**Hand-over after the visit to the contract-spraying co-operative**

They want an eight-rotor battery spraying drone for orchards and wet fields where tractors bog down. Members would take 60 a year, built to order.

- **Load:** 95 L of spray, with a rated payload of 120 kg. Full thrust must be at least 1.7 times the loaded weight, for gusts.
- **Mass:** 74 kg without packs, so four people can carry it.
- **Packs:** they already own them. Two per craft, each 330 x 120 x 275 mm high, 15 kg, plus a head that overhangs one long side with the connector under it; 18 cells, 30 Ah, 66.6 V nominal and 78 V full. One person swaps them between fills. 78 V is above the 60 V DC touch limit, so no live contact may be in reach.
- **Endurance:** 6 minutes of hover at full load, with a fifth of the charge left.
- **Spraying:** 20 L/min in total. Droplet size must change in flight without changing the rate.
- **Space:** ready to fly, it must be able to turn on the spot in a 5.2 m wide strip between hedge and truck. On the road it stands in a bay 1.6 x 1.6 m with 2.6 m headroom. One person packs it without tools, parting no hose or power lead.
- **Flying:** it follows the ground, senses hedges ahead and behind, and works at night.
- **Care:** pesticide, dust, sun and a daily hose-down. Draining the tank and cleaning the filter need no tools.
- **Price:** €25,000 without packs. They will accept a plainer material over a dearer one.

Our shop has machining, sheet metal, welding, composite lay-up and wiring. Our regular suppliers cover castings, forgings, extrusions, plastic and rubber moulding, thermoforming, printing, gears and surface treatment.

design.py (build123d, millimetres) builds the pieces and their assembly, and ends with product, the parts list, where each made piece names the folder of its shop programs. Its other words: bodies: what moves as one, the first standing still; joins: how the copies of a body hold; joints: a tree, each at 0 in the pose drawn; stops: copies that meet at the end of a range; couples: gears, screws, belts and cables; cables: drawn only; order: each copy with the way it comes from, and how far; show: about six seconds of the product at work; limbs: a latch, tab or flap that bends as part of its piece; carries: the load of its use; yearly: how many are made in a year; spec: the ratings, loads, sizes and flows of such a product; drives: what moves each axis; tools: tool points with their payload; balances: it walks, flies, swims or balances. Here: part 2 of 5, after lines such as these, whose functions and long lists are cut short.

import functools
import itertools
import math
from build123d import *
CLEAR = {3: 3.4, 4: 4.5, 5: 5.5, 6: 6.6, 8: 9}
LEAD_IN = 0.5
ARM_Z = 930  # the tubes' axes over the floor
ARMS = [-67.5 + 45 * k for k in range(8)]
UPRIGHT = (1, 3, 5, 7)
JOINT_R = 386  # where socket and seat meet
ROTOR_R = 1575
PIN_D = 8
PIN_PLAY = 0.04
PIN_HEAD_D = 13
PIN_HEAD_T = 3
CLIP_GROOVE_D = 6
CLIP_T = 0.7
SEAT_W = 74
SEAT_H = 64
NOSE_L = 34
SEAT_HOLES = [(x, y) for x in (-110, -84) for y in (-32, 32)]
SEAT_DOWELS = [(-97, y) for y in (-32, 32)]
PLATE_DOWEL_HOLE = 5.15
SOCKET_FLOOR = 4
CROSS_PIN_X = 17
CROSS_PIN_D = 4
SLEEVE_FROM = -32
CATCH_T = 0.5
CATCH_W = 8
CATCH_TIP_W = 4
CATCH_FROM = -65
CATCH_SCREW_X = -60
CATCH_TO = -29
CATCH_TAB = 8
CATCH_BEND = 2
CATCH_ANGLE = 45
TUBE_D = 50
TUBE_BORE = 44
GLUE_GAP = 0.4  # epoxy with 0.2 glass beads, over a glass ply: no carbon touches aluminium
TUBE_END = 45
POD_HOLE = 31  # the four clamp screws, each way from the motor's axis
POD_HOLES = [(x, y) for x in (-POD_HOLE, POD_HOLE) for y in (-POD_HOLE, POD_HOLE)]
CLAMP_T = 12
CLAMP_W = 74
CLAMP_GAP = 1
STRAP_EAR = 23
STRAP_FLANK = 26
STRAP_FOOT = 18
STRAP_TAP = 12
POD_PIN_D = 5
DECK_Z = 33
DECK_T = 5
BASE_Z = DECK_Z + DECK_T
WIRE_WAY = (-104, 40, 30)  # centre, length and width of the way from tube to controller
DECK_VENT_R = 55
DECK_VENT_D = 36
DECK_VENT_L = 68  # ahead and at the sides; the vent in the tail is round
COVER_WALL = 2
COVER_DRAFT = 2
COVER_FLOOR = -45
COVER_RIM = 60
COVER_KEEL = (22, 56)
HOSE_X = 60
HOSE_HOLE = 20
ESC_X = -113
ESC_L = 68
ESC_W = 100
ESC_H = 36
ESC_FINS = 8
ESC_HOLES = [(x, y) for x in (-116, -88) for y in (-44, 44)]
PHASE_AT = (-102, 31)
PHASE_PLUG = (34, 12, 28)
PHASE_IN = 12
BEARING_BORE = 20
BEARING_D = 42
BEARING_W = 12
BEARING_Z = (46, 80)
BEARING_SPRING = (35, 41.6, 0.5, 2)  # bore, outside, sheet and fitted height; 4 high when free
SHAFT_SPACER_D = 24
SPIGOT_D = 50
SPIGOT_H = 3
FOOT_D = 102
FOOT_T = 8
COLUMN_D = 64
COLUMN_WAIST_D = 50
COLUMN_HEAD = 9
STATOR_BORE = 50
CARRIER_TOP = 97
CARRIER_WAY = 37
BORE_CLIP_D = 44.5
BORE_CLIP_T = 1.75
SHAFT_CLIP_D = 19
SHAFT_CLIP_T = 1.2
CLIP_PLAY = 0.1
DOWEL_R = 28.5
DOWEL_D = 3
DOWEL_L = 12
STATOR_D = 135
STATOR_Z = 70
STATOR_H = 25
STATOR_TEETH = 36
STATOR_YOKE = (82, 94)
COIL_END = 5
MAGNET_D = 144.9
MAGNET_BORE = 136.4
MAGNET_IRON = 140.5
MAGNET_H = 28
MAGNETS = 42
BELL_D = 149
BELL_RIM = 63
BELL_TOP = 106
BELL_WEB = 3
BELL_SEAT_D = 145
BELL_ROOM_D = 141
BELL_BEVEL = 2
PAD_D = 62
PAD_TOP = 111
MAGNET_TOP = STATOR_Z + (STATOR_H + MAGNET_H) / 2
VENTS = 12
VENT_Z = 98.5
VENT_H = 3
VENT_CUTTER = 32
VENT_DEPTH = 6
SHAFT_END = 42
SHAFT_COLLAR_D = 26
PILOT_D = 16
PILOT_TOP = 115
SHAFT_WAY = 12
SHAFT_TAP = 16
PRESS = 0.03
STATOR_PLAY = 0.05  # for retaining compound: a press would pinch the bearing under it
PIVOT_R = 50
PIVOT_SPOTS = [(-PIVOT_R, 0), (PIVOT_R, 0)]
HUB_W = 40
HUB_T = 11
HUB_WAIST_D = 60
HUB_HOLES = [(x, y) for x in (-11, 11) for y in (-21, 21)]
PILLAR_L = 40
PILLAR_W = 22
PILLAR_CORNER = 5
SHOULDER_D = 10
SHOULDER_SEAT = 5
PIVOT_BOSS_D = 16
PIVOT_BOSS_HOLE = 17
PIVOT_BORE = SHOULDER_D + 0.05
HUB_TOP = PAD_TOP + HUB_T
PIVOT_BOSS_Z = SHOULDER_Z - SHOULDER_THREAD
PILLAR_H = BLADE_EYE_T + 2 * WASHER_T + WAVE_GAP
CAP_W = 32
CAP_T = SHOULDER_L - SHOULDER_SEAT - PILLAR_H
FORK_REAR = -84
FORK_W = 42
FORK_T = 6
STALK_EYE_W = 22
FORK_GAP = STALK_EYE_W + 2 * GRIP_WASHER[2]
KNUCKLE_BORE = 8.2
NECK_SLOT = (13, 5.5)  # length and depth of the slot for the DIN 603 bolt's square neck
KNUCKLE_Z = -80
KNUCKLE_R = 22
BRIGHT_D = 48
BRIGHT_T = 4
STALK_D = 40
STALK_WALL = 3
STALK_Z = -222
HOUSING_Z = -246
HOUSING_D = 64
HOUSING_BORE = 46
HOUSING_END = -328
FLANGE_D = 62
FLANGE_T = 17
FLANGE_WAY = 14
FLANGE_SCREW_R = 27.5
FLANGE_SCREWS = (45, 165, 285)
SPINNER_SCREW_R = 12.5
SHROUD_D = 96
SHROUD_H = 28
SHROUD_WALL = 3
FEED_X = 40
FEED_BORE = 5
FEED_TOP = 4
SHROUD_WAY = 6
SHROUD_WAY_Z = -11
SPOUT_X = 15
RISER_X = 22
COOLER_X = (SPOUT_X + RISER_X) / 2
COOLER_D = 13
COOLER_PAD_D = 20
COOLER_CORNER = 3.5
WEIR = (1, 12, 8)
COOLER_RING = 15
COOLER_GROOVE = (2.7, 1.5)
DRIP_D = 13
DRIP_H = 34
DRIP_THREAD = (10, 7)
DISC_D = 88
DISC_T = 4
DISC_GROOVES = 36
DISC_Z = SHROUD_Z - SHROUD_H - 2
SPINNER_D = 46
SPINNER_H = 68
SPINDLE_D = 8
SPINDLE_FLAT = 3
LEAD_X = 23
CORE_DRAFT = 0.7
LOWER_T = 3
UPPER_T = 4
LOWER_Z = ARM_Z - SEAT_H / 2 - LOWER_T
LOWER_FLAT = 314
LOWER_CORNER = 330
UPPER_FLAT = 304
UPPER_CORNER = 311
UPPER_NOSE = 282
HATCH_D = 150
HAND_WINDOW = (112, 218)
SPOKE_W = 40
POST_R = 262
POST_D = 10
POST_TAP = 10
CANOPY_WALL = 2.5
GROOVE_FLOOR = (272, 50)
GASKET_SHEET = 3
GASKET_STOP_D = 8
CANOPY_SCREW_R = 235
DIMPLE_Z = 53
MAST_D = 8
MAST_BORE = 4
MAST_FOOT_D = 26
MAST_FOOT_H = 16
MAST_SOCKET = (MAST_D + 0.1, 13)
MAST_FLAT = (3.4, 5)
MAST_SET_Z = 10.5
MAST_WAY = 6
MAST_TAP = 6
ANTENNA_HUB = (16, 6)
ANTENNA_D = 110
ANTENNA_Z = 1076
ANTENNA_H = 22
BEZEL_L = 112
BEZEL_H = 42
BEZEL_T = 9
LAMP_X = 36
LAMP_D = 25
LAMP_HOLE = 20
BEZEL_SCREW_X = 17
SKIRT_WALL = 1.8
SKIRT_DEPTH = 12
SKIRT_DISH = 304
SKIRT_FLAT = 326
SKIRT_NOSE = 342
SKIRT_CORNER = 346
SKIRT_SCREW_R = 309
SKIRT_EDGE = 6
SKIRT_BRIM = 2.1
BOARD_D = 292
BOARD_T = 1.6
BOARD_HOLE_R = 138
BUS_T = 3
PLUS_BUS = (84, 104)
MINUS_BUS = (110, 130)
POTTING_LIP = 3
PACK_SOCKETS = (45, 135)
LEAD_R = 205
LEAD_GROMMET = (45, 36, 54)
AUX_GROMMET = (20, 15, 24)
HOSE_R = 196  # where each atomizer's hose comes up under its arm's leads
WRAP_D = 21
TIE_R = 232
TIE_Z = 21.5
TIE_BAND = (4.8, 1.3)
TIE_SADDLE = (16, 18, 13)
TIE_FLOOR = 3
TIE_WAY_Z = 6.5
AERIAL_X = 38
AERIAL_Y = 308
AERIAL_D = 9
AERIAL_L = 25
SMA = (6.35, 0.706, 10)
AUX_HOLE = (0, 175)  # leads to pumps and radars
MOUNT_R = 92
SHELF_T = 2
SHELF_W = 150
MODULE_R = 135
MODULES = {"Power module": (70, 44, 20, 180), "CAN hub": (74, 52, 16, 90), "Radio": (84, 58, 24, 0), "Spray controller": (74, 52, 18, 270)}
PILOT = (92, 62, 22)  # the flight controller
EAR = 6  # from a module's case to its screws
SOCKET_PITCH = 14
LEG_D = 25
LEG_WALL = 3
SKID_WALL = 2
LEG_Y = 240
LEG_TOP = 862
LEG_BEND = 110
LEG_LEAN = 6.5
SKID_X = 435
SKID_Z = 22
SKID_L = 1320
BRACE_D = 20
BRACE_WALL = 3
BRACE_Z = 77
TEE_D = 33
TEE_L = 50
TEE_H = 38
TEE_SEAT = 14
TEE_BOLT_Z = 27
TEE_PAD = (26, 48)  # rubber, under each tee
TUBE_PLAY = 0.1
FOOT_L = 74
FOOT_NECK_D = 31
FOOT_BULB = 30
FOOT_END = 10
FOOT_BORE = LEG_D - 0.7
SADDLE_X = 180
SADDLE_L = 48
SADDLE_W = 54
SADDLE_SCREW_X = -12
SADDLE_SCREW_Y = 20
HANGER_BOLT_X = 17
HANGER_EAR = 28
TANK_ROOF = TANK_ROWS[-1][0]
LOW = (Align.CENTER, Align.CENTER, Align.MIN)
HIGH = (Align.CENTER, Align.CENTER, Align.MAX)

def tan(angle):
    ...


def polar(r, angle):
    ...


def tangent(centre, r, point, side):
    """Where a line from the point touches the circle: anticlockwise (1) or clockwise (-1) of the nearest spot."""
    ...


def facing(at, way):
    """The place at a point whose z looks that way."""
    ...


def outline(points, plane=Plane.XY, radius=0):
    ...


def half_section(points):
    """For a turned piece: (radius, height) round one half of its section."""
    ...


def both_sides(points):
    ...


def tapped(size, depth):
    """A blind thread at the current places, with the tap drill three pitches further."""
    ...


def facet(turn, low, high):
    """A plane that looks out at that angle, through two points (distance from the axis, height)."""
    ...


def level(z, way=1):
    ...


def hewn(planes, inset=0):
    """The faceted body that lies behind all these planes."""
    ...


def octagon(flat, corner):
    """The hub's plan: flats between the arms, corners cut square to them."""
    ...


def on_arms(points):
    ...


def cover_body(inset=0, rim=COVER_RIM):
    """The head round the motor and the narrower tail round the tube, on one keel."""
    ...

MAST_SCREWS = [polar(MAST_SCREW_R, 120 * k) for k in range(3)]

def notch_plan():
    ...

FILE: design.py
def catch_plan(end):
    """The leaf, flat, as far as that end."""
    with BuildSketch() as plan:
        add(outline([(x, z) for z, x in both_sides([(CATCH_TIP_W / 2, end), (CATCH_TIP_W / 2, SLEEVE_FROM - 0.5), (CATCH_W / 2, -NOSE_L - 0.5),
                                                    (CATCH_W / 2, CATCH_FROM)])]))
        with Locations((CATCH_SCREW_X, 0)):
            Circle(CLEAR[3] / 2, mode=Mode.SUBTRACT)
    return plan.sketch


def make_sleeve_catch():
    """It clicks over the ratchet as the sleeve is tightened; to undo the sleeve, a finger lifts its tab. z looks out of the seat's side"""
    knee = Pos(CATCH_TO, 0, CATCH_T + CATCH_BEND)
    with BuildPart() as catch:
        extrude(catch_plan(CATCH_TO), CATCH_T, dir=(0, 0, 1))
        revolve(catch.faces().sort_by(Axis.X)[-1], Axis(knee.position, (0, -1, 0)), CATCH_ANGLE)
        with Locations(knee * Rot(0, -CATCH_ANGLE, 0) * Pos(0, 0, -CATCH_BEND)):
            Box(CATCH_TAB, CATCH_TIP_W, CATCH_T, align=(Align.MIN, Align.CENTER, Align.MAX))
    return catch.part


PIN_R = (PIN_D - PIN_PLAY) / 2
PIN_GRIP = SEAT_W + 0.1
PIN_OUT = [(PIN_HEAD_D / 2 - 1, PIN_HEAD_T), (PIN_HEAD_D / 2, PIN_HEAD_T - 1), (PIN_HEAD_D / 2, 0), (PIN_R, 0), (PIN_R, -SEAT_W - PIN_HEAD_T + 0.8),
           (PIN_R - 0.8, -SEAT_W - PIN_HEAD_T)]


def make_hinge_pin():
    with BuildPart() as pin:
        revolve(half_section([(0, PIN_HEAD_T), *PIN_OUT, (0, PIN_OUT[-1][1])]))
        with BuildSketch(Plane.XY.offset(-PIN_GRIP)):
            Circle(PIN_D)
            Circle(CLIP_GROOVE_D / 2, mode=Mode.SUBTRACT)
        extrude(amount=-CLIP_T - 0.05, mode=Mode.SUBTRACT)
    return pin.part


def make_arm_tube():
    """In the pod's coordinates."""
    start = JOINT_R + SOCKET_FLOOR - ROTOR_R
    with BuildPart() as tube:
        with BuildSketch(Plane.YZ.offset(start)):
            Circle(TUBE_D / 2)
            Circle(TUBE_BORE / 2, mode=Mode.SUBTRACT)
        extrude(amount=TUBE_END - start)
        with BuildSketch():
            with Locations((WIRE_WAY[0] - 4, 0)):
                RectangleRounded(*WIRE_WAY[1:], 8)
        extrude(amount=TUBE_D, mode=Mode.SUBTRACT)
        with Locations(facing((JOINT_R + CROSS_PIN_X - ROTOR_R, 0, 0), (0, 1, 0))):
            Hole(CROSS_PIN_D / 2 + GLUE_GAP)  # the epoxy fills it round the pins
        with Locations((-POD_HOLE, 0, TUBE_D / 2), (POD_HOLE, 0, TUBE_D / 2)):
            Hole(POD_PIN_D / 2 + 0.05, TUBE_D / 2)
    return tube.part


# ======== Motor mount

def make_motor_saddle():
    """Between tube and motor plate; the tube's axis is x."""
    with BuildPart() as saddle:
        with Locations((0, 0, CLAMP_GAP / 2)):
            Box(CLAMP_T, CLAMP_W, DECK_Z - CLAMP_GAP / 2, align=LOW)
        with Locations(facing((0, 0, 0), (1, 0, 0))):
            Hole(TUBE_D / 2)
        with Locations((0, -POD_HOLE, 0), (0, POD_HOLE, 0)):
            Hole(CLEAR[5] / 2)
        Hole(POD_PIN_D / 2)
    return saddle.part


def make_motor_strap():
    foot = COVER_FLOOR + COVER_WALL
    with BuildPart() as strap:
        with BuildSketch(Plane.YZ) as side:
            add(outline(both_sides([(STRAP_FOOT / 2, foot), (STRAP_FLANK, -STRAP_EAR - 7), (STRAP_FLANK, -STRAP_EAR), (CLAMP_W / 2, -STRAP_EAR),
                                    (CLAMP_W / 2, -CLAMP_GAP / 2)])))
            Circle(TUBE_D / 2, mode=Mode.SUBTRACT)
        extrude(amount=CLAMP_T / 2, both=True)
        with Locations((0, -POD_HOLE, 0), (0, POD_HOLE, 0)):
            Hole(CLEAR[5] / 2)
        with Locations(facing((0, 0, foot), (0, 0, -1))):
            tapped(5, STRAP_TAP)
    return strap.part


def motor_plate_plan():
    gap = COVER_WALL + (COVER_RIM - DECK_Z) * tan(COVER_DRAFT) + 1
    with BuildSketch() as plan:
        add(cover_body(gap).faces().sort_by(Axis.Z)[-1].moved(Pos(0, 0, -COVER_RIM)))
        fillet(plan.vertices(), 6)
        Circle(SPIGOT_D / 2 + 0.15, mode=Mode.SUBTRACT)
        with Locations(*POD_HOLES):
            Circle(CLEAR[5] / 2, mode=Mode.SUBTRACT)
        with PolarLocations(DECK_VENT_R, 3, -90, 270):
            SlotOverall(DECK_VENT_L, DECK_VENT_D, rotation=90, mode=Mode.SUBTRACT)
        with Locations((-DECK_VENT_R, 0)):
            Circle(DECK_VENT_D / 2, mode=Mode.SUBTRACT)
        with Locations((WIRE_WAY[0], 0)):
            RectangleRounded(WIRE_WAY[1] - 8, WIRE_WAY[2] + 6, 8, mode=Mode.SUBTRACT)
        with Locations(PHASE_AT):
            RectangleRounded(PHASE_PLUG[0] + 2, PHASE_PLUG[1] + 2, 2, mode=Mode.SUBTRACT)
        with Locations((-POD_HOLE, 0), (POD_HOLE, 0)):
            Circle(POD_PIN_D / 2 + 0.1, mode=Mode.SUBTRACT)
        with Locations(*ESC_HOLES):
            Circle(CLEAR[4] / 2, mode=Mode.SUBTRACT)
    return plan.sketch


def make_motor_plate():
    with BuildPart() as plate:
        extrude(motor_plate_plan(), DECK_T, dir=(0, 0, 1))
    return plate.part


def phase_nose(play=0):
    """Keyed by one bevelled corner, with the latch's barb on its side."""
    length, width = PHASE_PLUG[0] - 3 + 2 * play, PHASE_PLUG[1] - 3 + 2 * play
    with BuildPart() as nose:
        Box(length, width, PHASE_IN + play, align=LOW)
        chamfer(nose.edges().filter_by(Axis.Z).sort_by_distance((length, -width, 0))[0], 3)
        extrude(outline([(width / 2, 5 - play), (width / 2 + 0.6, 5 - play), (width / 2, 9)], Plane.YZ), 4 + play, both=True)
    return nose.part


def make_motor_plug():
    """An angled plug on the winding's three leads."""
    with BuildPart() as plug:
        Box(*PHASE_PLUG, align=HIGH)
        chamfer(plug.edges().filter_by(Axis.Z), 1.5)
        add(phase_nose())
    return plug.part


def make_motor_controller():
    """A potted unit in a finned case; supply and signal leads leave its floor, and the motor's socket lies beside them."""
    with BuildPart() as case:
        with BuildSketch(Plane.XY.offset(BASE_Z)):
            with Locations((ESC_X, 0)):
                RectangleRounded(ESC_L, ESC_W, 6)
        extrude(amount=ESC_H)
        chamfer(case.edges().group_by(Axis.Z)[-1], 3)
        with Locations((ESC_X + 6, 0, BASE_Z + ESC_H)):
            with GridLocations(1, 8, 1, 10):
                Box(ESC_L - 26, 4, ESC_FINS, align=LOW)
        with Locations(*[facing((x, y, BASE_Z), (0, 0, -1)) for x, y in ESC_HOLES]):
            Hole(2, 8)
        with Locations((*PHASE_AT, BASE_Z)):
            add(phase_nose(0.05), mode=Mode.SUBTRACT)
    return case.part


# ======== Motor

CLIP_Z = BEARING_Z[1] + BEARING_W
CARRIER_OUT = [(SPIGOT_D / 2 - LEAD_IN, BASE_Z - SPIGOT_H), (SPIGOT_D / 2, BASE_Z - SPIGOT_H + LEAD_IN), (SPIGOT_D / 2, BASE_Z), (FOOT_D / 2, BASE_Z),
               (FOOT_D / 2, BASE_Z + FOOT_T), (COLUMN_D / 2, BASE_Z + FOOT_T),
               (COLUMN_D / 2, STATOR_Z), ((STATOR_BORE - STATOR_PLAY) / 2, STATOR_Z), ((STATOR_BORE - STATOR_PLAY) / 2, CARRIER_TOP - 1.5),
               (STATOR_BORE / 2 - LEAD_IN, CARRIER_TOP)]
CARRIER_IN = [(BEARING_D / 2 + LEAD_IN, CARRIER_TOP), (BEARING_D / 2, CARRIER_TOP - LEAD_IN), (BEARING_D / 2, BEARING_Z[0]),
              (CARRIER_WAY / 2, BEARING_Z[0]), (CARRIER_WAY / 2, BASE_Z - SPIGOT_H)]


def make_stator_carrier():
    with BuildPart() as carrier:
        revolve(half_section(CARRIER_OUT + CARRIER_IN))
        with Locations((0, 0, CLIP_Z)):
            Cylinder(BORE_CLIP_D / 2, BORE_CLIP_T + CLIP_PLAY, align=LOW, mode=Mode.SUBTRACT)
        with BuildSketch(Plane.XY.offset(BASE_Z + FOOT_T)):
            Circle(COLUMN_D)
            Circle(COLUMN_WAIST_D / 2, mode=Mode.SUBTRACT)
        extrude(amount=STATOR_Z - COLUMN_HEAD - BASE_Z - FOOT_T, mode=Mode.SUBTRACT)
        with PolarLocations(COLUMN_D / 2 + 2 + 30, 4):  # the foot is scalloped to four lobes
            Cylinder(30, STATOR_Z, align=LOW, mode=Mode.SUBTRACT)
        with Locations(*POD_HOLES):
            Cylinder(2.5, BASE_Z + FOOT_T, align=LOW, mode=Mode.SUBTRACT)
        with Locations((DOWEL_R, 0, STATOR_Z)):
            Hole(DOWEL_D / 2, DOWEL_L / 2 + 1)
    return carrier.part


SPACER_D = BEARING_D - 0.1
BEARING_GAP = BEARING_Z[1] - BEARING_Z[0] - BEARING_W
SPACER_L = BEARING_GAP - BEARING_SPRING[3]


def make_bearing_spacer():
    """With the wave spring it pushes the outer rings apart."""
    with BuildPart() as spacer:
        Cylinder(SPACER_D / 2, SPACER_L, align=LOW)
        Hole(CARRIER_WAY / 2)
    return spacer.part


SHAFT_SPACER_BORE = BEARING_BORE + 0.1


def make_shaft_spacer():
    """Between the inner rings: the thrust passes through it, either way, and never through the spring."""
    with BuildPart() as spacer:
        Cylinder(SHAFT_SPACER_D / 2, BEARING_GAP, align=LOW)
        Hole(SHAFT_SPACER_BORE / 2)
    return spacer.part


def make_stator():
    """The laminated core on its spoked hub."""
    with BuildPart() as core:
        with BuildSketch(Plane.XY.offset(STATOR_Z)):
            Circle(STATOR_YOKE[1] / 2)
            Circle(STATOR_YOKE[0] / 2, mode=Mode.SUBTRACT)
            with PolarLocations(STATOR_YOKE[1] / 2 - 1, STATOR_TEETH):
                Rectangle(STATOR_D / 2, 4, align=(Align.MIN, Align.CENTER))
            Circle(STATOR_D / 2, mode=Mode.INTERSECT)
            Circle(COLUMN_D / 2)
            with PolarLocations(COLUMN_D / 2 - 1, 6):
                Rectangle(12, 5, align=(Align.MIN, Align.CENTER))
            Circle(STATOR_BORE / 2, mode=Mode.SUBTRACT)
            with Locations((DOWEL_R, 0)):
                Circle(DOWEL_D / 2 + 0.05, mode=Mode.SUBTRACT)
        extrude(amount=STATOR_H)
    return core.part


def make_winding():
    inner, outer = STATOR_YOKE[1] / 2 + 0.5, STATOR_D / 2 - 2.5
    with BuildPart() as coils:
        revolve(outline([(inner, STATOR_Z - COIL_END), (outer, STATOR_Z - COIL_END), (outer, STATOR_Z + STATOR_H + COIL_END),
                         (inner, STATOR_Z + STATOR_H + COIL_END)], Plane.XZ, 3))
        with Locations((0, 0, STATOR_Z)):
            with PolarLocations(STATOR_D / 2 - 10, STATOR_TEETH):
                Box(30, 4, STATOR_H, align=LOW, mode=Mode.SUBTRACT)
    return coils.part


def make_magnet_ring():
    with BuildPart() as ring:
        with BuildSketch(Plane.XY.offset(MAGNET_TOP)):
            Circle(MAGNET_D / 2)
            Circle(MAGNET_IRON / 2, mode=Mode.SUBTRACT)
            with PolarLocations(MAGNET_BORE / 2, MAGNETS):
                Rectangle(3, 8.5, align=(Align.MIN, Align.CENTER))
        extrude(amount=-MAGNET_H)
    return ring.part


BELL_CEILING = BELL_TOP - BELL_WEB
BELL_OUT = [(BELL_D / 2 - LEAD_IN, BELL_RIM), (BELL_D / 2, BELL_RIM + LEAD_IN), (BELL_D / 2, BELL_TOP - BELL_BEVEL),
            (BELL_D / 2 - BELL_BEVEL, BELL_TOP), (PAD_D / 2 + PAD_TOP - BELL_TOP, BELL_TOP), (PAD_D / 2, PAD_TOP)]
BELL_IN = [(PILOT_D / 2, PAD_TOP), (PILOT_D / 2, BELL_CEILING + LEAD_IN), (PILOT_D / 2 + LEAD_IN, BELL_CEILING), (BELL_ROOM_D / 2, BELL_CEILING),
           (BELL_ROOM_D / 2, MAGNET_TOP), (BELL_SEAT_D / 2, MAGNET_TOP),
           (BELL_SEAT_D / 2, BELL_RIM + LEAD_IN), (BELL_SEAT_D / 2 + LEAD_IN, BELL_RIM)]


def make_rotor_bell():
    with BuildPart() as bell:
        revolve(half_section(BELL_OUT + BELL_IN))
        with Locations((0, 0, VENT_Z)):
            with PolarLocations(BELL_D / 2 + VENT_CUTTER / 2 - VENT_DEPTH, VENTS):
                Cylinder(VENT_CUTTER / 2, VENT_H, align=LOW, mode=Mode.SUBTRACT)
        with Locations(*[(x, y, PAD_TOP) for x, y in HUB_HOLES]):
            Hole(2.5, PAD_TOP - BELL_CEILING)
        with Locations(*[(x, y, BELL_TOP) for x, y in PIVOT_SPOTS]):
            Hole(PIVOT_BOSS_HOLE / 2, BELL_WEB)
    return bell.part


JOURNAL_R = BEARING_BORE / 2
PILOT_R = (PILOT_D + PRESS) / 2
SHAFT_CLIP_Z = BEARING_Z[0] - SHAFT_CLIP_T - CLIP_PLAY
SHAFT_OUT = [(JOURNAL_R - LEAD_IN, SHAFT_END), (JOURNAL_R, SHAFT_END + LEAD_IN), (JOURNAL_R, CLIP_Z), (SHAFT_COLLAR_D / 2, CLIP_Z),
             (SHAFT_COLLAR_D / 2, BELL_CEILING), (PILOT_R, BELL_CEILING),
             (PILOT_R, PILOT_TOP - LEAD_IN), (PILOT_R - LEAD_IN, PILOT_TOP)]
SHAFT_HOLLOW = 44
RELIEF_R = 0.75
SHAFT_RELIEFS = [(JOURNAL_R, CLIP_Z - RELIEF_R), (PILOT_R, BELL_CEILING + RELIEF_R)]


def make_motor_shaft():
    with BuildPart() as shaft:
        with BuildSketch(Plane.XZ):
            add(outline([(0, SHAFT_END), *SHAFT_OUT, (0, PILOT_TOP)]))
            with Locations(*SHAFT_RELIEFS):
                Circle(RELIEF_R, mode=Mode.SUBTRACT)
        revolve()
        with BuildSketch(Plane.XY.offset(SHAFT_CLIP_Z)):
            Circle(SHAFT_COLLAR_D / 2)
            Circle(SHAFT_CLIP_D / 2, mode=Mode.SUBTRACT)
        extrude(amount=SHAFT_CLIP_T + CLIP_PLAY, mode=Mode.SUBTRACT)
        with Locations((0, 0, SHAFT_END)):
            Cylinder(SHAFT_WAY / 2, SHAFT_HOLLOW, align=LOW, mode=Mode.SUBTRACT)
        with Locations((0, 0, PILOT_TOP)):
            tapped(6, SHAFT_TAP)
    return shaft.part


# ======== Blade clamp: the blades lie along x

# Counterbores under the screw heads
HUB_SEAT = 5
PILLAR_SEAT = 14


def make_blade_hub():
    with BuildPart() as hub:
        with BuildSketch(Plane.XY.offset(PAD_TOP)) as plan:
            SlotCenterToCenter(2 * PIVOT_R, HUB_W)
            Circle(HUB_WAIST_D / 2)
            fillet(plan.vertices().filter_by_position(Axis.X, -HUB_WAIST_D / 2, HUB_WAIST_D / 2).filter_by(lambda v: abs(v.Y) > 1), 10)
        extrude(amount=HUB_T)
        with BuildSketch(Plane.XY.offset(HUB_TOP)):
            RectangleRounded(PILLAR_L, PILLAR_W, PILLAR_CORNER)
        extrude(amount=PILLAR_H)
        with Locations(*[(x, y, PAD_TOP) for x, y in PIVOT_SPOTS]):
            Cylinder(PIVOT_BOSS_D / 2, PAD_TOP - PIVOT_BOSS_Z, align=HIGH)
        with Locations(*[(x, y, HUB_TOP) for x, y in HUB_HOLES]):
            CounterBoreHole(CLEAR[5] / 2, 4.5, HUB_SEAT, HUB_T)
        with Locations((0, 0, HUB_TOP + PILLAR_H)):
            CounterBoreHole(CLEAR[6] / 2, 5.5, PILLAR_SEAT)
        with Locations((0, 0, PAD_TOP)):
            Cylinder(PILOT_D / 2 + 0.05, PILOT_TOP - PAD_TOP + 0.5, align=LOW, mode=Mode.SUBTRACT)
        with Locations(*[(x, y, HUB_TOP) for x, y in PIVOT_SPOTS]):
            CounterSinkHole(SHOULDER_D / 2, SHOULDER_D / 2 + LEAD_IN, SHOULDER_SEAT, 90)
            Hole(4, HUB_TOP - PIVOT_BOSS_Z)
    return hub.part


def make_blade_strap():
    with BuildPart() as strap:
        with BuildSketch():
            SlotCenterToCenter(2 * PIVOT_R, CAP_W)
        extrude(amount=CAP_T)
        chamfer(strap.edges().group_by(Axis.Z)[-1], 1.5)
        with BuildSketch(Plane.XY.offset(CAP_T)):
            SlotOverall(2 * PIVOT_R - 30, 14)
        extrude(amount=-2, mode=Mode.SUBTRACT)
        with Locations((-PIVOT_R, 0), (PIVOT_R, 0)):
            Hole(PIVOT_BORE / 2)
    return strap.part


# ======== Atomizer

def neck_slot():
    with BuildSketch() as slot:
        with Locations((0, KNUCKLE_Z)):
            RectangleRounded(NECK_SLOT[0], KNUCKLE_BORE + 0.2, 2.1)
    return slot.sketch


def make_atomizer_fork():
    rear, front = (FORK_REAR, COVER_FLOOR), (COVER_KEEL[1], COVER_FLOOR)
    touches = tangent((0, KNUCKLE_Z), KNUCKLE_R, rear, 1), tangent((0, KNUCKLE_Z), KNUCKLE_R, front, -1)
    with BuildPart() as fork:
        with BuildSketch(Plane.XZ):
            with BuildLine():
                Polyline(touches[0], rear, front, touches[1])
                ThreePointArc(touches[1], (0, KNUCKLE_Z - KNUCKLE_R), touches[0])
            make_face()
        extrude(amount=FORK_W / 2, both=True)
        with Locations((0, 0, COVER_FLOOR - FORK_T)):
            Box(200, FORK_GAP, 100, align=HIGH, mode=Mode.SUBTRACT)
        with Locations((HOSE_X, 0, COVER_FLOOR)):
            Hole(HOSE_HOLE / 2)
        with Locations(facing((0, 0, KNUCKLE_Z), (0, 1, 0))):
            Hole(KNUCKLE_BORE / 2)
        extrude(Plane.XZ.offset(FORK_W / 2) * neck_slot(), -NECK_SLOT[1], mode=Mode.SUBTRACT)
        with Locations((-POD_HOLE, 0, COVER_FLOOR), (POD_HOLE, 0, COVER_FLOOR)):
            Hole(CLEAR[5] / 2)
    return fork.part


def make_knuckle_washer():
    with BuildPart() as washer:
        Cylinder(BRIGHT_D / 2, BRIGHT_T, align=LOW)
        chamfer(washer.edges().group_by(Axis.Z)[-1], 1)
        Hole(CLEAR[8] / 2)
    return washer.part


STALK_NECK = KNUCKLE_Z - KNUCKLE_R - 2
SPOUT_TOP = HOUSING_Z + 20


def stalk_core():
    """The stalk's inside: three flutes take the head's screws, and a pin opens the spout for the motor's lead."""
    shank, housing, top = STALK_D / 2 - STALK_WALL + 0.5, HOUSING_D / 2 - 2 - STALK_WALL, STALK_NECK - STALK_WALL - 1
    length = STALK_Z - HOUSING_END
    with BuildPart() as core:
        revolve(half_section([(0, top), (shank - (top - STALK_Z) * tan(CORE_DRAFT), top), (shank, STALK_Z - 1),
                              (housing - (HOUSING_Z - HOUSING_END) * tan(CORE_DRAFT), HOUSING_Z - 1), (housing, HOUSING_END), (0, HOUSING_END)]))
        with BuildSketch(Plane.XY.offset(top)):
            RectangleRounded(STALK_D - 20, STALK_EYE_W - 2 * STALK_WALL, 2)
        extrude(amount=KNUCKLE_Z - KNUCKLE_R + 1.5 - top, taper=2)
        with Locations(*[(x, y, HOUSING_END) for x, y in FLANGE_HOLES]):
            Cone(2.7, 2.7 + length * tan(CORE_DRAFT), length, align=LOW, mode=Mode.SUBTRACT)
        with Locations((LEAD_X, 0, HOUSING_Z - 4)):
            Cone(2.7, 2.4, SPOUT_TOP - HOUSING_Z + 4, align=LOW)
    return core.part


def stalk_body():
    with BuildPart() as stalk:
        revolve(half_section([(0, STALK_NECK), (STALK_D / 2 - 3, STALK_NECK - 1), (STALK_D / 2, STALK_NECK - 4), (STALK_D / 2, STALK_Z),
                              (HOUSING_D / 2 - 2, HOUSING_Z), (HOUSING_D / 2 - 2, HOUSING_END + 20),
                              (FLANGE_D / 2, HOUSING_END + 18), (FLANGE_D / 2, HOUSING_END), (0, HOUSING_END)]))
        with Locations((0, 0, HOUSING_Z - 6)):
            with PolarLocations(HOUSING_D / 2 - 4, 4):  # ribs
                Box(9, 4, HOUSING_Z - HOUSING_END - 24, align=HIGH)
        with Locations((LEAD_X, 0, HOUSING_Z)):
            Cylinder(5.5, SPOUT_TOP - HOUSING_Z - 2, align=LOW)
        with Locations((LEAD_X, 0, SPOUT_TOP)):
            Cone(5.5, 2.6, 2, align=HIGH)
        with BuildSketch(Plane.XZ) as eye:
            with Locations((0, KNUCKLE_Z)):
                Circle(KNUCKLE_R - 1)
                Rectangle(STALK_D - 14, KNUCKLE_R + 6, align=(Align.CENTER, Align.MAX))
        extrude(amount=STALK_EYE_W / 2, both=True, taper=1)
        for side in (1, -1):  # the eye is cored from both faces, down to a web
            with BuildSketch(Plane((0, side * STALK_WALL / 2, KNUCKLE_Z), (1, 0, 0), (0, side, 0))):
                Circle(KNUCKLE_R - 1 - STALK_WALL - 0.5)
                Circle(CLEAR[8] / 2 + STALK_WALL + 0.5, mode=Mode.SUBTRACT)
                with PolarLocations(0, 3, angular_range=180):
                    Rectangle(2 * KNUCKLE_R, STALK_WALL, mode=Mode.SUBTRACT)
            extrude(amount=STALK_EYE_W / 2, taper=-1, mode=Mode.SUBTRACT)
            with Locations(facing((0, 0, KNUCKLE_Z), (0, side, 0))):
                Cone(CLEAR[8] / 2, CLEAR[8] / 2 + STALK_EYE_W * tan(1), STALK_EYE_W, align=LOW, mode=Mode.SUBTRACT)
    return stalk.part


def make_atomizer_stalk():
    with BuildPart() as stalk:
        add(stalk_body())
        add(stalk_core(), mode=Mode.SUBTRACT)
        with Locations(*[facing((x, y, HOUSING_END), (0, 0, -1)) for x, y in FLANGE_HOLES]):
            Hole(1.15, 14)
    return stalk.part


FLANGE_HOLES = [polar(FLANGE_SCREW_R, turn) for turn in FLANGE_SCREWS]
SPINNER_HOLES = [polar(SPINNER_SCREW_R, 45 + 90 * k) for k in range(4)]
FLANGE_WEB = 4


def flange_recess():
    with BuildSketch() as recess:
        Circle(HOUSING_BORE / 2)
        with Locations((COOLER_X, 0)):
            Circle(COOLER_PAD_D / 2, mode=Mode.SUBTRACT)
        fillet(recess.vertices().filter_by(lambda v: abs(v.Y) > 1), COOLER_CORNER)
    return recess.sketch


def make_atomizer_flange():
    """The bright ring: it carries the motor and gives its heat to the liquid."""
    with BuildPart() as flange:
        Cylinder(FLANGE_D / 2, FLANGE_T, align=HIGH)
        chamfer(flange.edges().filter_by(GeomType.CIRCLE), LEAD_IN)
        with BuildSketch(Plane.XY.offset(-FLANGE_WEB)):
            add(flange_recess())
            with Locations((COOLER_X, 0)):
                Circle(COOLER_D / 2)
        extrude(amount=-FLANGE_T, mode=Mode.SUBTRACT)
        Hole(FLANGE_WAY / 2)
        with Locations(*FLANGE_HOLES, *SPINNER_HOLES):
            Hole(CLEAR[3] / 2)
    return flange.part


SHROUD_SEAT = 5


def make_atomizer_shroud():
    """The origin is in its top face. The valve's port leads, by way of the flange's well, to a spout over the disc."""
    top, foot = FLANGE_D / 2 + 1, SHROUD_D / 2
    way = [(FEED_X, FEED_TOP), (FEED_X, SHROUD_WAY_Z), (RISER_X, SHROUD_WAY_Z), (RISER_X, 0)]
    spout = [(SPOUT_X, 0), (SPOUT_X, -SHROUD_H + 2)]
    with BuildPart() as shroud:
        revolve(half_section([(FLANGE_WAY / 2, 0), (top, 0), (foot, 6 - SHROUD_H), (foot, -SHROUD_H), (foot - SHROUD_WALL, -SHROUD_H),
                              (foot - SHROUD_WALL, 5 - SHROUD_H), (top + 0.5, -SHROUD_SEAT), (FLANGE_WAY / 2, -SHROUD_SEAT)]))
        with Locations((FEED_X, 0, FEED_TOP)):
            Cylinder(8.5, 20, align=HIGH)
        with Locations((SPOUT_X, 0, -2)):
            Box(FEED_X - SPOUT_X, 10, 14, align=(Align.MIN, Align.CENTER, Align.MAX))
            Cylinder(5, SHROUD_H - 4, align=HIGH)
        for (x0, z0), (x1, z1) in [*zip(way, way[1:]), spout]:
            with Locations(facing(((x0 + x1) / 2, 0, (z0 + z1) / 2), (x1 - x0, 0, z1 - z0))):
                Cylinder(SHROUD_WAY / 2 - 0.1 * (x0 == x1), math.hypot(x1 - x0, z1 - z0) + SHROUD_WAY, mode=Mode.SUBTRACT)
        with Locations((COOLER_X, 0)):
            Box(*WEIR, align=LOW)
        with Locations((COOLER_X, 0, -COOLER_GROOVE[1])):
            add(make_ring(COOLER_RING, COOLER_RING + 2 * COOLER_GROOVE[0], COOLER_GROOVE[1]), mode=Mode.SUBTRACT)
        with Locations((FEED_X, 0, FEED_TOP)):
            Hole((DRIP_THREAD[0] - 1) / 2, DRIP_THREAD[1] + 4)  # printed at the core size, then tapped
        with Locations(*FLANGE_HOLES):
            Hole(CLEAR[3] / 2, SHROUD_SEAT)
    return shroud.part


def make_drip_valve():
    """It shuts when the pump stops, so that the tank can't siphon nor the hose run out. The origin is in its seat."""
    with BuildPart() as valve:
        Cylinder(DRIP_D / 2, DRIP_H, align=LOW)
        chamfer(valve.edges().group_by(Axis.Z)[-1], 1)
        extrude(hexagon(DRIP_D + 1), 6)
        Cylinder(DRIP_THREAD[0] / 2, DRIP_THREAD[1], align=HIGH)
        Hole(FEED_BORE / 2)
    return valve.part


DISC_HUB_D = 16
DISC_HUB_H = 14


def make_atomizer_disc():
    """The origin is in its grooved top face."""
    with BuildPart() as disc:
        Cylinder(DISC_D / 2, DISC_T, align=HIGH)
        chamfer(disc.edges().group_by(Axis.Z)[0], 2)
        with PolarLocations(DISC_D / 4, DISC_GROOVES):
            Box(DISC_D / 2, 1.6, 2.4, align=(Align.MIN, Align.CENTER, Align.CENTER), mode=Mode.SUBTRACT)
        Cylinder(DISC_HUB_D / 2, DISC_HUB_H, align=LOW)
        with BuildSketch(Plane.XY.offset(-DISC_T)):
            Circle(SPINDLE_D / 2 + 0.1)
            with Locations((SPINDLE_FLAT + 0.1, 0)):
                Rectangle(SPINDLE_D, SPINDLE_D, align=(Align.MIN, Align.CENTER), mode=Mode.SUBTRACT)
        extrude(amount=DISC_T + DISC_HUB_H - 4, mode=Mode.SUBTRACT)
        with Locations((0, 0, DISC_HUB_H)):
            Cylinder(SPINDLE_D / 2 + 0.1, 4, align=HIGH, mode=Mode.SUBTRACT)
    return disc.part


def make_atomizer_motor():
    """Sealed, with its driver inside; the origin is in its mounting face."""
    with BuildPart() as case:
        Cylinder(SPINNER_D / 2, SPINNER_H, align=LOW)
        chamfer(case.edges().group_by(Axis.Z)[-1], 2)
        Cylinder(SPINDLE_D / 2 + 0.05, SPINNER_H - 6, align=LOW, mode=Mode.SUBTRACT)
        with Locations((0, 0, 10)):
            Cylinder(11, 20, align=LOW, mode=Mode.SUBTRACT)
        with Locations(*SPINNER_HOLES):
            Cylinder(1.5, 7, align=LOW, mode=Mode.SUBTRACT)
    return case.part


SPINDLE_END = DISC_Z - DISC_T - HOUSING_END


def make_atomizer_rotor():
    with BuildPart() as rotor:
        with Locations((0, 0, SPINDLE_END)):
            Cylinder(SPINDLE_D / 2, SPINNER_H - 6.5 - SPINDLE_END, align=LOW)
            with Locations((SPINDLE_FLAT, 0, 0)):
                Box(SPINDLE_D, SPINDLE_D, DISC_T + DISC_HUB_H - 4, align=(Align.MIN, Align.CENTER, Align.MIN), mode=Mode.SUBTRACT)
            Cylinder(2, 12, align=LOW, mode=Mode.SUBTRACT)
        with Locations((0, 0, 10.1)):
            Cylinder(10.5, 19.8, align=LOW)
    return rotor.part


# ======== Hub

SEAT_SPOTS = [(p.X, p.Y) for p in on_arms([(JOINT_R + x, y) for x, y in SEAT_HOLES])]
DOWEL_SPOTS = [(p.X, p.Y) for p in on_arms([(JOINT_R + x, y) for x, y in SEAT_DOWELS])]
LEAD_SPOTS = [polar(LEAD_R, turn) for turn in PACK_SOCKETS]
POST_SPOTS = [polar(POST_R, 45 * k) for k in range(8)]
BOARD_SPOTS = [*[polar(BOARD_HOLE_R, turn) for turn in (0, 90, 180, 225, 270, 315)], (0, 0)]

SADDLE_SPOTS = [(a * (SADDLE_X + SADDLE_SCREW_X), b * LEG_Y + c * SADDLE_SCREW_Y) for a in (-1, 1) for b in (-1, 1) for c in (-1, 1)]
SKIRT_SPOTS = [(a * x, b * y) for x, y in ((SKIRT_SCREW_R, 55), (55, SKIRT_SCREW_R)) for a in (-1, 1) for b in (-1, 1)]
CANOPY_SPOTS = [polar(CANOPY_SCREW_R, turn) for turn in ARMS]
MOUNT_SPOTS = [polar(MOUNT_R, 45 + 90 * k) for k in range(4)]
HOSE_SPOTS = [polar(HOSE_R, ARMS[k]) for k in UPRIGHT]
TIE_SPOTS = [polar(TIE_R, turn) for turn in ARMS]
AERIAL_SPOTS = [(-AERIAL_X, -AERIAL_Y), (AERIAL_X, AERIAL_Y)]


def module_spots(length, r=0, turn=0):
    return [polar(r + side * (length / 2 + EAR), turn) for side in (-1, 1)]


MODULE_SPOTS = [spot for length, _, _, turn in MODULES.values() for spot in module_spots(length, MODULE_R, turn)]
PILOT_SPOTS = module_spots(PILOT[0])


def make_lower_plate():
    with BuildPart() as plate:
        with BuildSketch() as plan:
            add(octagon(LOWER_FLAT, LOWER_CORNER))
            fillet(plan.vertices(), 10)
            for spots, d in ((SEAT_SPOTS + POST_SPOTS, CLEAR[5]), (BOARD_SPOTS, CLEAR[4]), (SADDLE_SPOTS, CLEAR[6]), (SKIRT_SPOTS, 3),
                             (DOWEL_SPOTS, PLATE_DOWEL_HOLE), (TIE_SPOTS, 4), (AERIAL_SPOTS, CLEAR[6]),
                             (LEAD_SPOTS, LEAD_GROMMET[0]), ([AUX_HOLE, *HOSE_SPOTS], AUX_GROMMET[0])):
                with Locations(*spots):
                    Circle(d / 2, mode=Mode.SUBTRACT)
            with PolarLocations(76, 4, 45):
                Circle(42, mode=Mode.SUBTRACT)  # lightening
        extrude(amount=LOWER_T)
    return plate.part


def hand_window():
    return outline(both_sides([(r * tan(22.5) - SPOKE_W / 2 / math.cos(math.radians(22.5)), r) for r in HAND_WINDOW]), radius=16)


def make_upper_plate():
    with BuildPart() as plate:
        with BuildSketch() as plan:
            add(octagon(UPPER_FLAT, UPPER_CORNER))
            with Locations((0, -UPPER_NOSE)):
                Rectangle(BEZEL_L, 50, align=(Align.CENTER, Align.MAX), mode=Mode.SUBTRACT)
            fillet(plan.vertices(), 5)
            Circle(HATCH_D / 2, mode=Mode.SUBTRACT)
            for spots, d in ((SEAT_SPOTS + POST_SPOTS, CLEAR[5]), (MOUNT_SPOTS, CLEAR[4]), (CANOPY_SPOTS + MODULE_SPOTS, 4),
                             (DOWEL_SPOTS, PLATE_DOWEL_HOLE)):
                with Locations(*spots):
                    Circle(d / 2, mode=Mode.SUBTRACT)
            with PolarLocations(0, 8, ARMS[0] - 90):
                add(hand_window(), mode=Mode.SUBTRACT)
            with Locations(*SADDLE_SPOTS):
                Circle(4, mode=Mode.SUBTRACT)  # for the key to the leg screws
        extrude(amount=UPPER_T)
    return plate.part


def make_hub_post():
    with BuildPart() as post:
        Cylinder(POST_D / 2, SEAT_H, align=LOW)
        chamfer(post.edges().filter_by(GeomType.CIRCLE), LEAD_IN)
        with Locations(facing((0, 0, 0), (0, 0, -1)), (0, 0, SEAT_H)):
            tapped(5, POST_TAP)
    return post.part


def make_canopy_gasket():
    """Under the lip of each groove; the origin is on the hub's axis."""
    with BuildPart() as gasket:
        with BuildSketch() as plan:
            with Locations((GROOVE_FLOOR[0] + 50, 0)):
                SlotCenterToCenter(100, 2 * GROOVE_FLOOR[1])
            add(notch_plan(), mode=Mode.SUBTRACT)
            Rectangle(2 * (UPPER_CORNER - 6), 200, mode=Mode.INTERSECT)
            with Locations((CANOPY_SCREW_R, 0)):
                Circle(GASKET_STOP_D / 2, mode=Mode.SUBTRACT)
        extrude(amount=GASKET_SHEET)
    return gasket.part


def skirt_dish(grow=0):
    """The dish's inside, which is the forming tool; the origin is in the lower plate's underside."""
    walls = [facet(45 * k, (SKIRT_DISH - 8, -SKIRT_DEPTH), (SKIRT_DISH - 4, 0)) for k in range(8)]
    with BuildPart() as dish:
        add(hewn([*walls, level(-SKIRT_DEPTH, -1), level(-grow)], -grow))
        fillet(dish.edges().group_by(Axis.Z)[0], SKIRT_EDGE + grow)
    return dish.part


def skirt_plan():
    with BuildSketch() as plan:
        add(octagon(SKIRT_FLAT, SKIRT_CORNER))
        add(outline(both_sides([(110, -SKIRT_FLAT), (70, -SKIRT_NOSE)])[::-1] + both_sides([(110, SKIRT_FLAT), (70, SKIRT_NOSE)])))
        with Locations(*[(x, y) for x in (-SADDLE_X - 24, SADDLE_X + 24) for y in (-LEG_Y - 24, LEG_Y + 24)]):
            RectangleRounded(SADDLE_L + 52, SADDLE_W + 52, 4, mode=Mode.SUBTRACT)
        with Locations(*SKIRT_SPOTS):
            Circle(CLEAR[3] / 2, mode=Mode.SUBTRACT)
        with Locations(*AERIAL_SPOTS):
            Circle(CLEAR[6] / 2, mode=Mode.SUBTRACT)
        with Locations(*HOSE_SPOTS, AUX_HOLE):
            Circle(15, mode=Mode.SUBTRACT)
        with Locations(*LEAD_SPOTS):
            Circle(20, mode=Mode.SUBTRACT)
    return plan.sketch


def make_skirt():
    with BuildPart() as skirt:
        Box(800, 800, SKIRT_BRIM, align=HIGH)
        add(skirt_dish(SKIRT_WALL))
        add(skirt_dish(), mode=Mode.SUBTRACT)
        extrude(skirt_plan(), 20, both=True, mode=Mode.INTERSECT)
    return skirt.part


def make_lamp_bezel():
    """The origin is on the canopy's nose, z looks ahead."""
    with BuildPart() as bezel:
        with BuildSketch():
            SlotOverall(BEZEL_L, BEZEL_H - 6)
            Ellipse(BEZEL_L / 2 - 6, BEZEL_H / 2)
        extrude(amount=BEZEL_T)
        with Locations((-LAMP_X, 0, BEZEL_T), (LAMP_X, 0, BEZEL_T)):
            CounterBoreHole(LAMP_HOLE / 2 - 0.5, LAMP_D / 2 + 0.2, 2.5)
        with Locations((0, 0, BEZEL_T)):
            CounterBoreHole(6, 7.7, 2.5)
        with Locations((-BEZEL_SCREW_X, 0), (BEZEL_SCREW_X, 0)):
            Cylinder(1.15, BEZEL_T - 1.2, align=LOW, mode=Mode.SUBTRACT)
    return bezel.part


def make_lamp():
    """The origin is under its rim."""
    with BuildPart() as lamp:
        Cylinder(LAMP_D / 2, 3, align=LOW)
        fillet(lamp.edges().group_by(Axis.Z)[-1], 2)
        Cylinder(LAMP_HOLE / 2 - 0.55, 22, align=HIGH)
    return lamp.part


def make_camera():
    with BuildPart() as camera:
        Cylinder(7.5, 3, align=LOW)
        Cylinder(5.95, 26, align=HIGH)
        with Locations((0, 0, 3)):
            Cone(3, 4.5, 1.5, align=HIGH, mode=Mode.SUBTRACT)
    return camera.part


MAST_FOOT_OUT = [(MAST_FOOT_D / 2, 0), (MAST_FOOT_D / 2, 4), (MAST_D / 2 + 3, MAST_FOOT_H - 4), (MAST_D / 2 + 3, MAST_FOOT_H)]
MAST_FOOT_Z = ARM_Z + DIMPLE_Z + CANOPY_WALL
MAST_Z = MAST_FOOT_Z + MAST_FOOT_H - MAST_SOCKET[1]
MAST_L = ANTENNA_Z - ANTENNA_HUB[1] + MAST_SOCKET[1] - MAST_Z
MAST_FLATS = (MAST_SET_Z, MAST_L - MAST_SET_Z)
FOOT_SET_Z = MAST_FOOT_H - MAST_SOCKET[1] + MAST_SET_Z
ANTENNA_SET_Z = MAST_Z + MAST_FLATS[1] - ANTENNA_Z


def make_mast_foot():
    with BuildPart() as foot:
        revolve(half_section([(MAST_WAY / 2, 0), *MAST_FOOT_OUT, (MAST_WAY / 2, MAST_FOOT_H)]))
        with Locations((0, 0, MAST_FOOT_H)):
            Hole(MAST_SOCKET[0] / 2, MAST_SOCKET[1])
        with Locations(facing((0, 0, FOOT_SET_Z), (0, -1, 0))):
            Cylinder(1.5, MAST_FOOT_D, align=LOW, mode=Mode.SUBTRACT)
        with Locations(*[facing((x, y, 0), (0, 0, -1)) for x, y in MAST_SCREWS]):
            tapped(3, MAST_TAP)
    return foot.part


def make_mast():
    """The antenna's lead runs inside; its contacts go into their plug once it is through."""
    with BuildPart() as mast:
        Cylinder(MAST_D / 2, MAST_L, align=LOW)
        chamfer(mast.edges().filter_by(GeomType.CIRCLE), 0.8)
        Hole(MAST_BORE / 2)
        with Locations(*[(0, -MAST_FLAT[0], z) for z in MAST_FLATS]):
            Box(MAST_D, MAST_D, MAST_FLAT[1], align=(Align.CENTER, Align.MAX, Align.CENTER), mode=Mode.SUBTRACT)
    return mast.part


def make_antenna_base():
    hub, drop = ANTENNA_HUB[0] / 2, ANTENNA_HUB[1]
    with BuildPart() as base:
        revolve(half_section([(0, -drop), (hub, -drop), (hub, 0), (12, 0), (ANTENNA_D / 2 - 5, 4), (ANTENNA_D / 2, 8), (ANTENNA_D / 2, 16), (0, 16)]))
        with Locations((0, 0, -drop)):
            Hole(MAST_SOCKET[0] / 2, MAST_SOCKET[1])
        with Locations(facing((0, 0, ANTENNA_SET_Z), (0, -1, 0))):
            Cylinder(1.5, hub, align=LOW, mode=Mode.SUBTRACT)
    return base.part


def make_aerial():
    """The origin is in its seat; the stub is on z."""
    with BuildPart() as aerial:
        Cone(AERIAL_D / 2, AERIAL_D / 2 - 1, AERIAL_L, align=LOW)
        fillet(aerial.edges().group_by(Axis.Z)[-1], 2)
        Cylinder(SMA[0] / 2, SMA[2], align=HIGH)
    return aerial.part


def make_antenna_radome():
    with BuildPart() as radome:
        with Locations((0, 0, 16)):
            Cylinder(ANTENNA_D / 2 - 1, ANTENNA_H - 16, align=LOW)
        fillet(radome.edges().group_by(Axis.Z)[-1], 4)
    return radome.part


def make_pilot_shelf():
    with BuildPart() as shelf:
        with BuildSketch():
            RectangleRounded(SHELF_W, SHELF_W, 10)
            with PolarLocations(SHELF_W / 2 + 12, 2, 90):
                RectangleRounded(80, 90, 12, mode=Mode.SUBTRACT)
            with PolarLocations(SHELF_W / 2, 2):
                RectangleRounded(SHELF_W - PILOT[0] - 4 * EAR, 56, 5, mode=Mode.SUBTRACT)
            with Locations(*MOUNT_SPOTS, *PILOT_SPOTS):
                Circle(CLEAR[4] / 2, mode=Mode.SUBTRACT)
        extrude(amount=SHELF_T)
    return shelf.part


def end_sockets(width):
    return (width - 4) // SOCKET_PITCH


def make_module(length, width, height, fan=False):
    """A cased board with two ears and a row of keyed, sealed sockets along each side and end."""
    with BuildPart() as case:
        with BuildSketch():
            RectangleRounded(length, width, 4)
        extrude(amount=height)
        chamfer(case.edges().group_by(Axis.Z)[-1], 1.5)
        with BuildSketch():
            SlotCenterToCenter(length + 2 * EAR, 2 * EAR)
            with Locations(*module_spots(length)):
                Circle(CLEAR[4] / 2, mode=Mode.SUBTRACT)
        extrude(amount=3)
        with Locations((0, -width / 2, height / 2), (0, width / 2, height / 2)):
            with GridLocations(SOCKET_PITCH, 1, 4, 1):
                Box(10, 8, 6, mode=Mode.SUBTRACT)
        with Locations((-length / 2, 0, height / 2), (length / 2, 0, height / 2)):
            with GridLocations(1, SOCKET_PITCH, 1, end_sockets(width)):
                Box(8, 10, 6, mode=Mode.SUBTRACT)
        if fan:
            with Locations((0, 0, height)):
                Cylinder(19, 6, align=HIGH, mode=Mode.SUBTRACT)
                Cylinder(7, 6, align=HIGH)
                with PolarLocations(13, 7):
                    Box(14, 2, 6, rotation=(0, 0, 25), align=HIGH)
    return case.part


def make_distribution_board():
    with BuildPart() as board:
        Cylinder(BOARD_D / 2, BOARD_T, align=LOW)
        with Locations(*BOARD_SPOTS):
            Hole(2.15)
    return board.part


def busbar(inner, outer):
    with BuildPart() as ring:
        Cylinder(outer, BUS_T, align=LOW)
        Hole(inner)
    return ring.part


def make_plus_busbar():
    return busbar(*PLUS_BUS)


def make_minus_busbar():
    return busbar(*MINUS_BUS)


# Width and height of the shells, and length of their feet
ARM_PLUG = (26, 16, 8)
PACK_PLUG = (46, 24, 16)

SHELL_TO = 140
PLUG_IN = 14
PLUG_TO = 166
SHELL_LIFT = 2
PLUG_GRIP = 0.02  # a side
LATCH_X = SHELL_TO - 9
LATCH_W = 8
LATCH_BARB = 0.8


def plug_nose(width, height, grip):
    """Keyed by one bevelled corner."""
    y, z = width / 2 - 2.5 + grip, height / 2 - 2.5 + grip
    return outline([(-y, -z), (y, -z), (y, z - 3), (y - 3, z), (-y, z)],
                   Plane.YZ.offset(SHELL_TO - PLUG_IN)).moved(Pos(0, 0, SHELL_LIFT + height / 2))


def socket_feet(width, foot):
    with BuildPart() as feet:
        with Locations((PLUS_BUS[1] - 2 - foot / 2, 0), (sum(MINUS_BUS) / 2, 0)):
            Box(foot, width - 8, SHELL_LIFT, align=LOW)
    return feet.part


def make_socket(width, height, foot):
    """It lies across both busbars, on one foot for each pole; the origin is on the hub's axis."""
    top = SHELL_LIFT + height
    with BuildPart() as socket:
        with Locations((SHELL_TO, 0, SHELL_LIFT)):
            Box(SHELL_TO - PLUS_BUS[1] + 2 + foot, width, height, align=(Align.MAX, Align.CENTER, Align.MIN))
        add(socket_feet(width, foot))
        extrude(outline([(LATCH_X, top), (LATCH_X + 4, top), (LATCH_X, top + LATCH_BARB)], Plane.XZ), LATCH_W / 2, both=True)
        extrude(plug_nose(width, height, 0), PLUG_IN, dir=(1, 0, 0), mode=Mode.SUBTRACT)
    return socket.part


def make_plug(width, height):
    """Its latch hooks behind the socket's barb; a thumb on the tail lifts it."""
    latch = [(LATCH_X - 3, 0.6), (LATCH_X - 2, 0.1), (LATCH_X - 0.05, 0.1), (LATCH_X - 0.05, 1), (SHELL_TO + 8, 1), (SHELL_TO + 8, 0), (SHELL_TO + 10, 0),
             (SHELL_TO + 10, 1), (PLUG_TO - 4, 1.6), (PLUG_TO - 4, 3), (LATCH_X - 3, 2.4)]
    with BuildPart() as plug:
        with Locations(((SHELL_TO + PLUG_TO) / 2, 0, SHELL_LIFT)):
            Box(PLUG_TO - SHELL_TO, width, height, align=LOW)
        chamfer(plug.edges().filter_by(Axis.X), 2)
        extrude(plug_nose(width, height, PLUG_GRIP), PLUG_IN, dir=(1, 0, 0))
        extrude(outline([(x, SHELL_LIFT + height + z) for x, z in latch], Plane.XZ), LATCH_W / 2, both=True)
    return plug.part


def make_busbar_potting():
    """Poured in a ring form: it buries both busbars and the sockets' feet."""
    with BuildPart() as resin:
        Cylinder(MINUS_BUS[1] + POTTING_LIP, BUS_T + SHELL_LIFT, align=LOW)
        Hole(PLUS_BUS[0] - POTTING_LIP)
        add([make_plus_busbar(), make_minus_busbar()], mode=Mode.SUBTRACT)
        for (width, _, foot), turns in ((ARM_PLUG, ARMS), (PACK_PLUG, PACK_SOCKETS)):
            with Locations(*[Pos(0, 0, BUS_T) * Rot(0, 0, turn) for turn in turns]):
                add(socket_feet(width, foot), mode=Mode.SUBTRACT)
    return resin.part


def make_tie_saddle():
    """The leads run along x."""
    with BuildPart() as saddle:
        Box(*TIE_SADDLE, align=LOW)
        with Locations(facing((0, 0, TIE_Z), (1, 0, 0))):
            Hole(WRAP_D / 2)
        with Locations((0, 0, TIE_WAY_Z + TIE_BAND[1])):
            Box(TIE_BAND[0] + 0.4, 2 * TIE_SADDLE[1], TIE_BAND[1] + 0.7, align=HIGH, mode=Mode.SUBTRACT)
        with Locations((0, 0, TIE_SADDLE[2])):
            CounterBoreHole(CLEAR[4] / 2, 4.2, TIE_SADDLE[2] - TIE_FLOOR)
    return saddle.part


def make_cable_tie():
    (width, thick), corner = TIE_BAND, (TIE_SADDLE[1] / 2, TIE_WAY_Z + TIE_BAND[1])
    touch = tangent((0, TIE_Z), WRAP_D / 2, corner, 1)
    with BuildSketch(Plane.YZ) as room:
        with BuildLine():
            Polyline(*both_sides([touch, corner]))
            ThreePointArc(touch, (0, TIE_Z + WRAP_D / 2), (-touch[0], touch[1]))
        make_face()
    with BuildPart() as tie:
        extrude(Face(room.sketch.wire().offset_2d(thick)), width / 2, both=True)
        with Locations((0, 0, TIE_Z + WRAP_D / 2 + 0.2)):
            Box(width + 3, 8, 6, align=LOW)
        extrude(room.sketch, width, both=True, mode=Mode.SUBTRACT)
    return tie.part


# ======== Landing gear: legs lie in the xz plane; a leg's own z runs up it from the skid, its x looks outward

LEG = Pos(SKID_X, 0, SKID_Z) * Rot(0, -LEG_LEAN, 0)
LEG_CORNER_X = SKID_X - (LEG_TOP - SKID_Z) * tan(LEG_LEAN)
BRACE_X = SKID_X - (BRACE_Z - SKID_Z) * tan(LEG_LEAN)


def make_leg_hoop():
    foot = (LEG * Pos(0, 0, TEE_SEAT)).position
    with BuildPart() as hoop:
        with BuildLine(Plane.XZ) as path:
            FilletPolyline((foot.X, foot.Z), (LEG_CORNER_X, LEG_TOP), (-LEG_CORNER_X, LEG_TOP), (-foot.X, foot.Z), radius=LEG_BEND)
        with BuildSketch(Plane(LEG * Pos(0, 0, TEE_SEAT))):
            Circle(LEG_D / 2)
            Circle(LEG_D / 2 - LEG_WALL, mode=Mode.SUBTRACT)
        sweep(path=path.wire())
        with Locations(*[Rot(0, 0, turn) * LEG * facing((0, 0, TEE_BOLT_Z), (1, 0, 0)) for turn in (0, 180)]):
            Cylinder(CLEAR[5] / 2, 2 * LEG_D, mode=Mode.SUBTRACT)
    return hoop.part


def make_cross_brace():
    """Coped to the legs and TIG welded; its axis is x."""
    with BuildPart() as brace:
        with BuildSketch(Plane.YZ):
            Circle(BRACE_D / 2)
            Circle(BRACE_D / 2 - BRACE_WALL, mode=Mode.SUBTRACT)
        extrude(amount=BRACE_X - 6, both=True)
        with Locations(*[Rot(0, 0, turn) * Pos(BRACE_X, 0, 0) * Rot(0, -LEG_LEAN, 0) for turn in (0, 180)]):
            Cylinder(LEG_D / 2, 4 * LEG_D, mode=Mode.SUBTRACT)
        Cylinder(1.5, BRACE_D, align=HIGH, mode=Mode.SUBTRACT)  # vent
    return brace.part


def make_skid():
    with BuildPart() as skid:
        with BuildSketch(Plane.XZ):
            Circle(LEG_D / 2)
            Circle(LEG_D / 2 - SKID_WALL, mode=Mode.SUBTRACT)
        extrude(amount=SKID_L / 2, both=True)
        with Locations(*[facing((0, y, 0), (1, 0, 0)) for y in (-LEG_Y, LEG_Y)]):
            Hole(CLEAR[5] / 2)
    return skid.part


def make_skid_tee():
    with BuildPart() as tee:
        with BuildSketch(Plane.XZ):
            Circle(TEE_D / 2)
            Rectangle(TEE_D, TEE_D / 2, align=(Align.CENTER, Align.MIN))
        extrude(amount=TEE_L / 2, both=True)
        Cylinder(TEE_D / 2 - 0.5, TEE_H, align=LOW)
        with Locations(facing((0, 0, 0), (0, 1, 0))):
            Hole((LEG_D + TUBE_PLAY) / 2)
        with Locations((0, 0, TEE_H)):
            Hole((LEG_D + TUBE_PLAY) / 2, TEE_H - TEE_SEAT)
        with Locations(facing((0, 0, 0), (1, 0, 0)), facing((0, 0, TEE_BOLT_Z), (1, 0, 0))):
            Hole(CLEAR[5] / 2)
    return tee.part


def make_tee_pad():
    """It carries the leg; the origin is on the floor under the skid."""
    with BuildPart() as pad:
        with BuildSketch():
            RectangleRounded(*TEE_PAD, 3)
        extrude(amount=SKID_Z - TEE_D / 2 + 4, taper=-2)
        with Locations(facing((0, 0, SKID_Z), (0, 1, 0))):
            Hole(TEE_D / 2)
    return pad.part


def make_foot():
    """The origin is where the skid ends; z runs out along it."""
    with BuildPart() as foot:
        with BuildSketch(Plane.XZ) as half:
            add(outline([(0, 0), (FOOT_BORE / 2, 0), (FOOT_BORE / 2, FOOT_END - FOOT_L), (FOOT_NECK_D / 2, FOOT_END - FOOT_L),
                         (SKID_Z, FOOT_END - FOOT_BULB), (SKID_Z, FOOT_END), (0, FOOT_END)]))
            fillet(half.vertices().filter_by(lambda v: v.X > SKID_Z - 1), 8)
        revolve()
    return foot.part


def make_leg_saddle():
    """Between hoop and lower plate; the hoop's axis is x."""
    with BuildPart() as saddle:
        with Locations((0, 0, CLAMP_GAP / 2)):
            Box(SADDLE_L, SADDLE_W, LOWER_Z - LEG_TOP - CLAMP_GAP / 2, align=LOW)
        with Locations(facing((0, 0, 0), (1, 0, 0))):
            Hole(LEG_D / 2)
        extrude(outline([(0, LOWER_Z - LEG_TOP), (SADDLE_L / 2, LEG_D / 2 + 4), (SADDLE_L / 2, LOWER_Z - LEG_TOP)], Plane.XZ), SADDLE_W, both=True,
                mode=Mode.SUBTRACT)
        with Locations((SADDLE_SCREW_X, -SADDLE_SCREW_Y), (SADDLE_SCREW_X, SADDLE_SCREW_Y)):
            Hole(CLEAR[6] / 2)
    return saddle.part


HANGER_FOOT = TANK_ROOF - LEG_TOP
HANGER_SEAT = 6


def make_tank_hanger():
    """The lower half of the leg clamp. The tank hangs on a bolt in its ear, which a spanner reaches with the clamp shut."""
    with BuildPart() as hanger:
        extrude(outline(both_sides([(16, HANGER_FOOT), (SADDLE_W / 2, -18), (SADDLE_W / 2, -CLAMP_GAP / 2)]), Plane.YZ.offset(-SADDLE_L / 2)),
                SADDLE_L / 2 + HANGER_EAR)
        with Locations(facing((0, 0, 0), (1, 0, 0))):
            Hole(LEG_D / 2)
        with Locations((0, 0, HANGER_FOOT + HANGER_SEAT)):
            Box(SADDLE_L, 2 * SADDLE_W, SADDLE_W, align=(Align.MIN, Align.CENTER, Align.MIN), mode=Mode.SUBTRACT)
        with Locations((HANGER_BOLT_X, 0, 0)):
            Hole(CLEAR[8] / 2)
        with Locations(*[(SADDLE_SCREW_X, y, -CLAMP_GAP / 2) for y in (-SADDLE_SCREW_Y, SADDLE_SCREW_Y)]):
            tapped(6, 11)
    return hanger.part
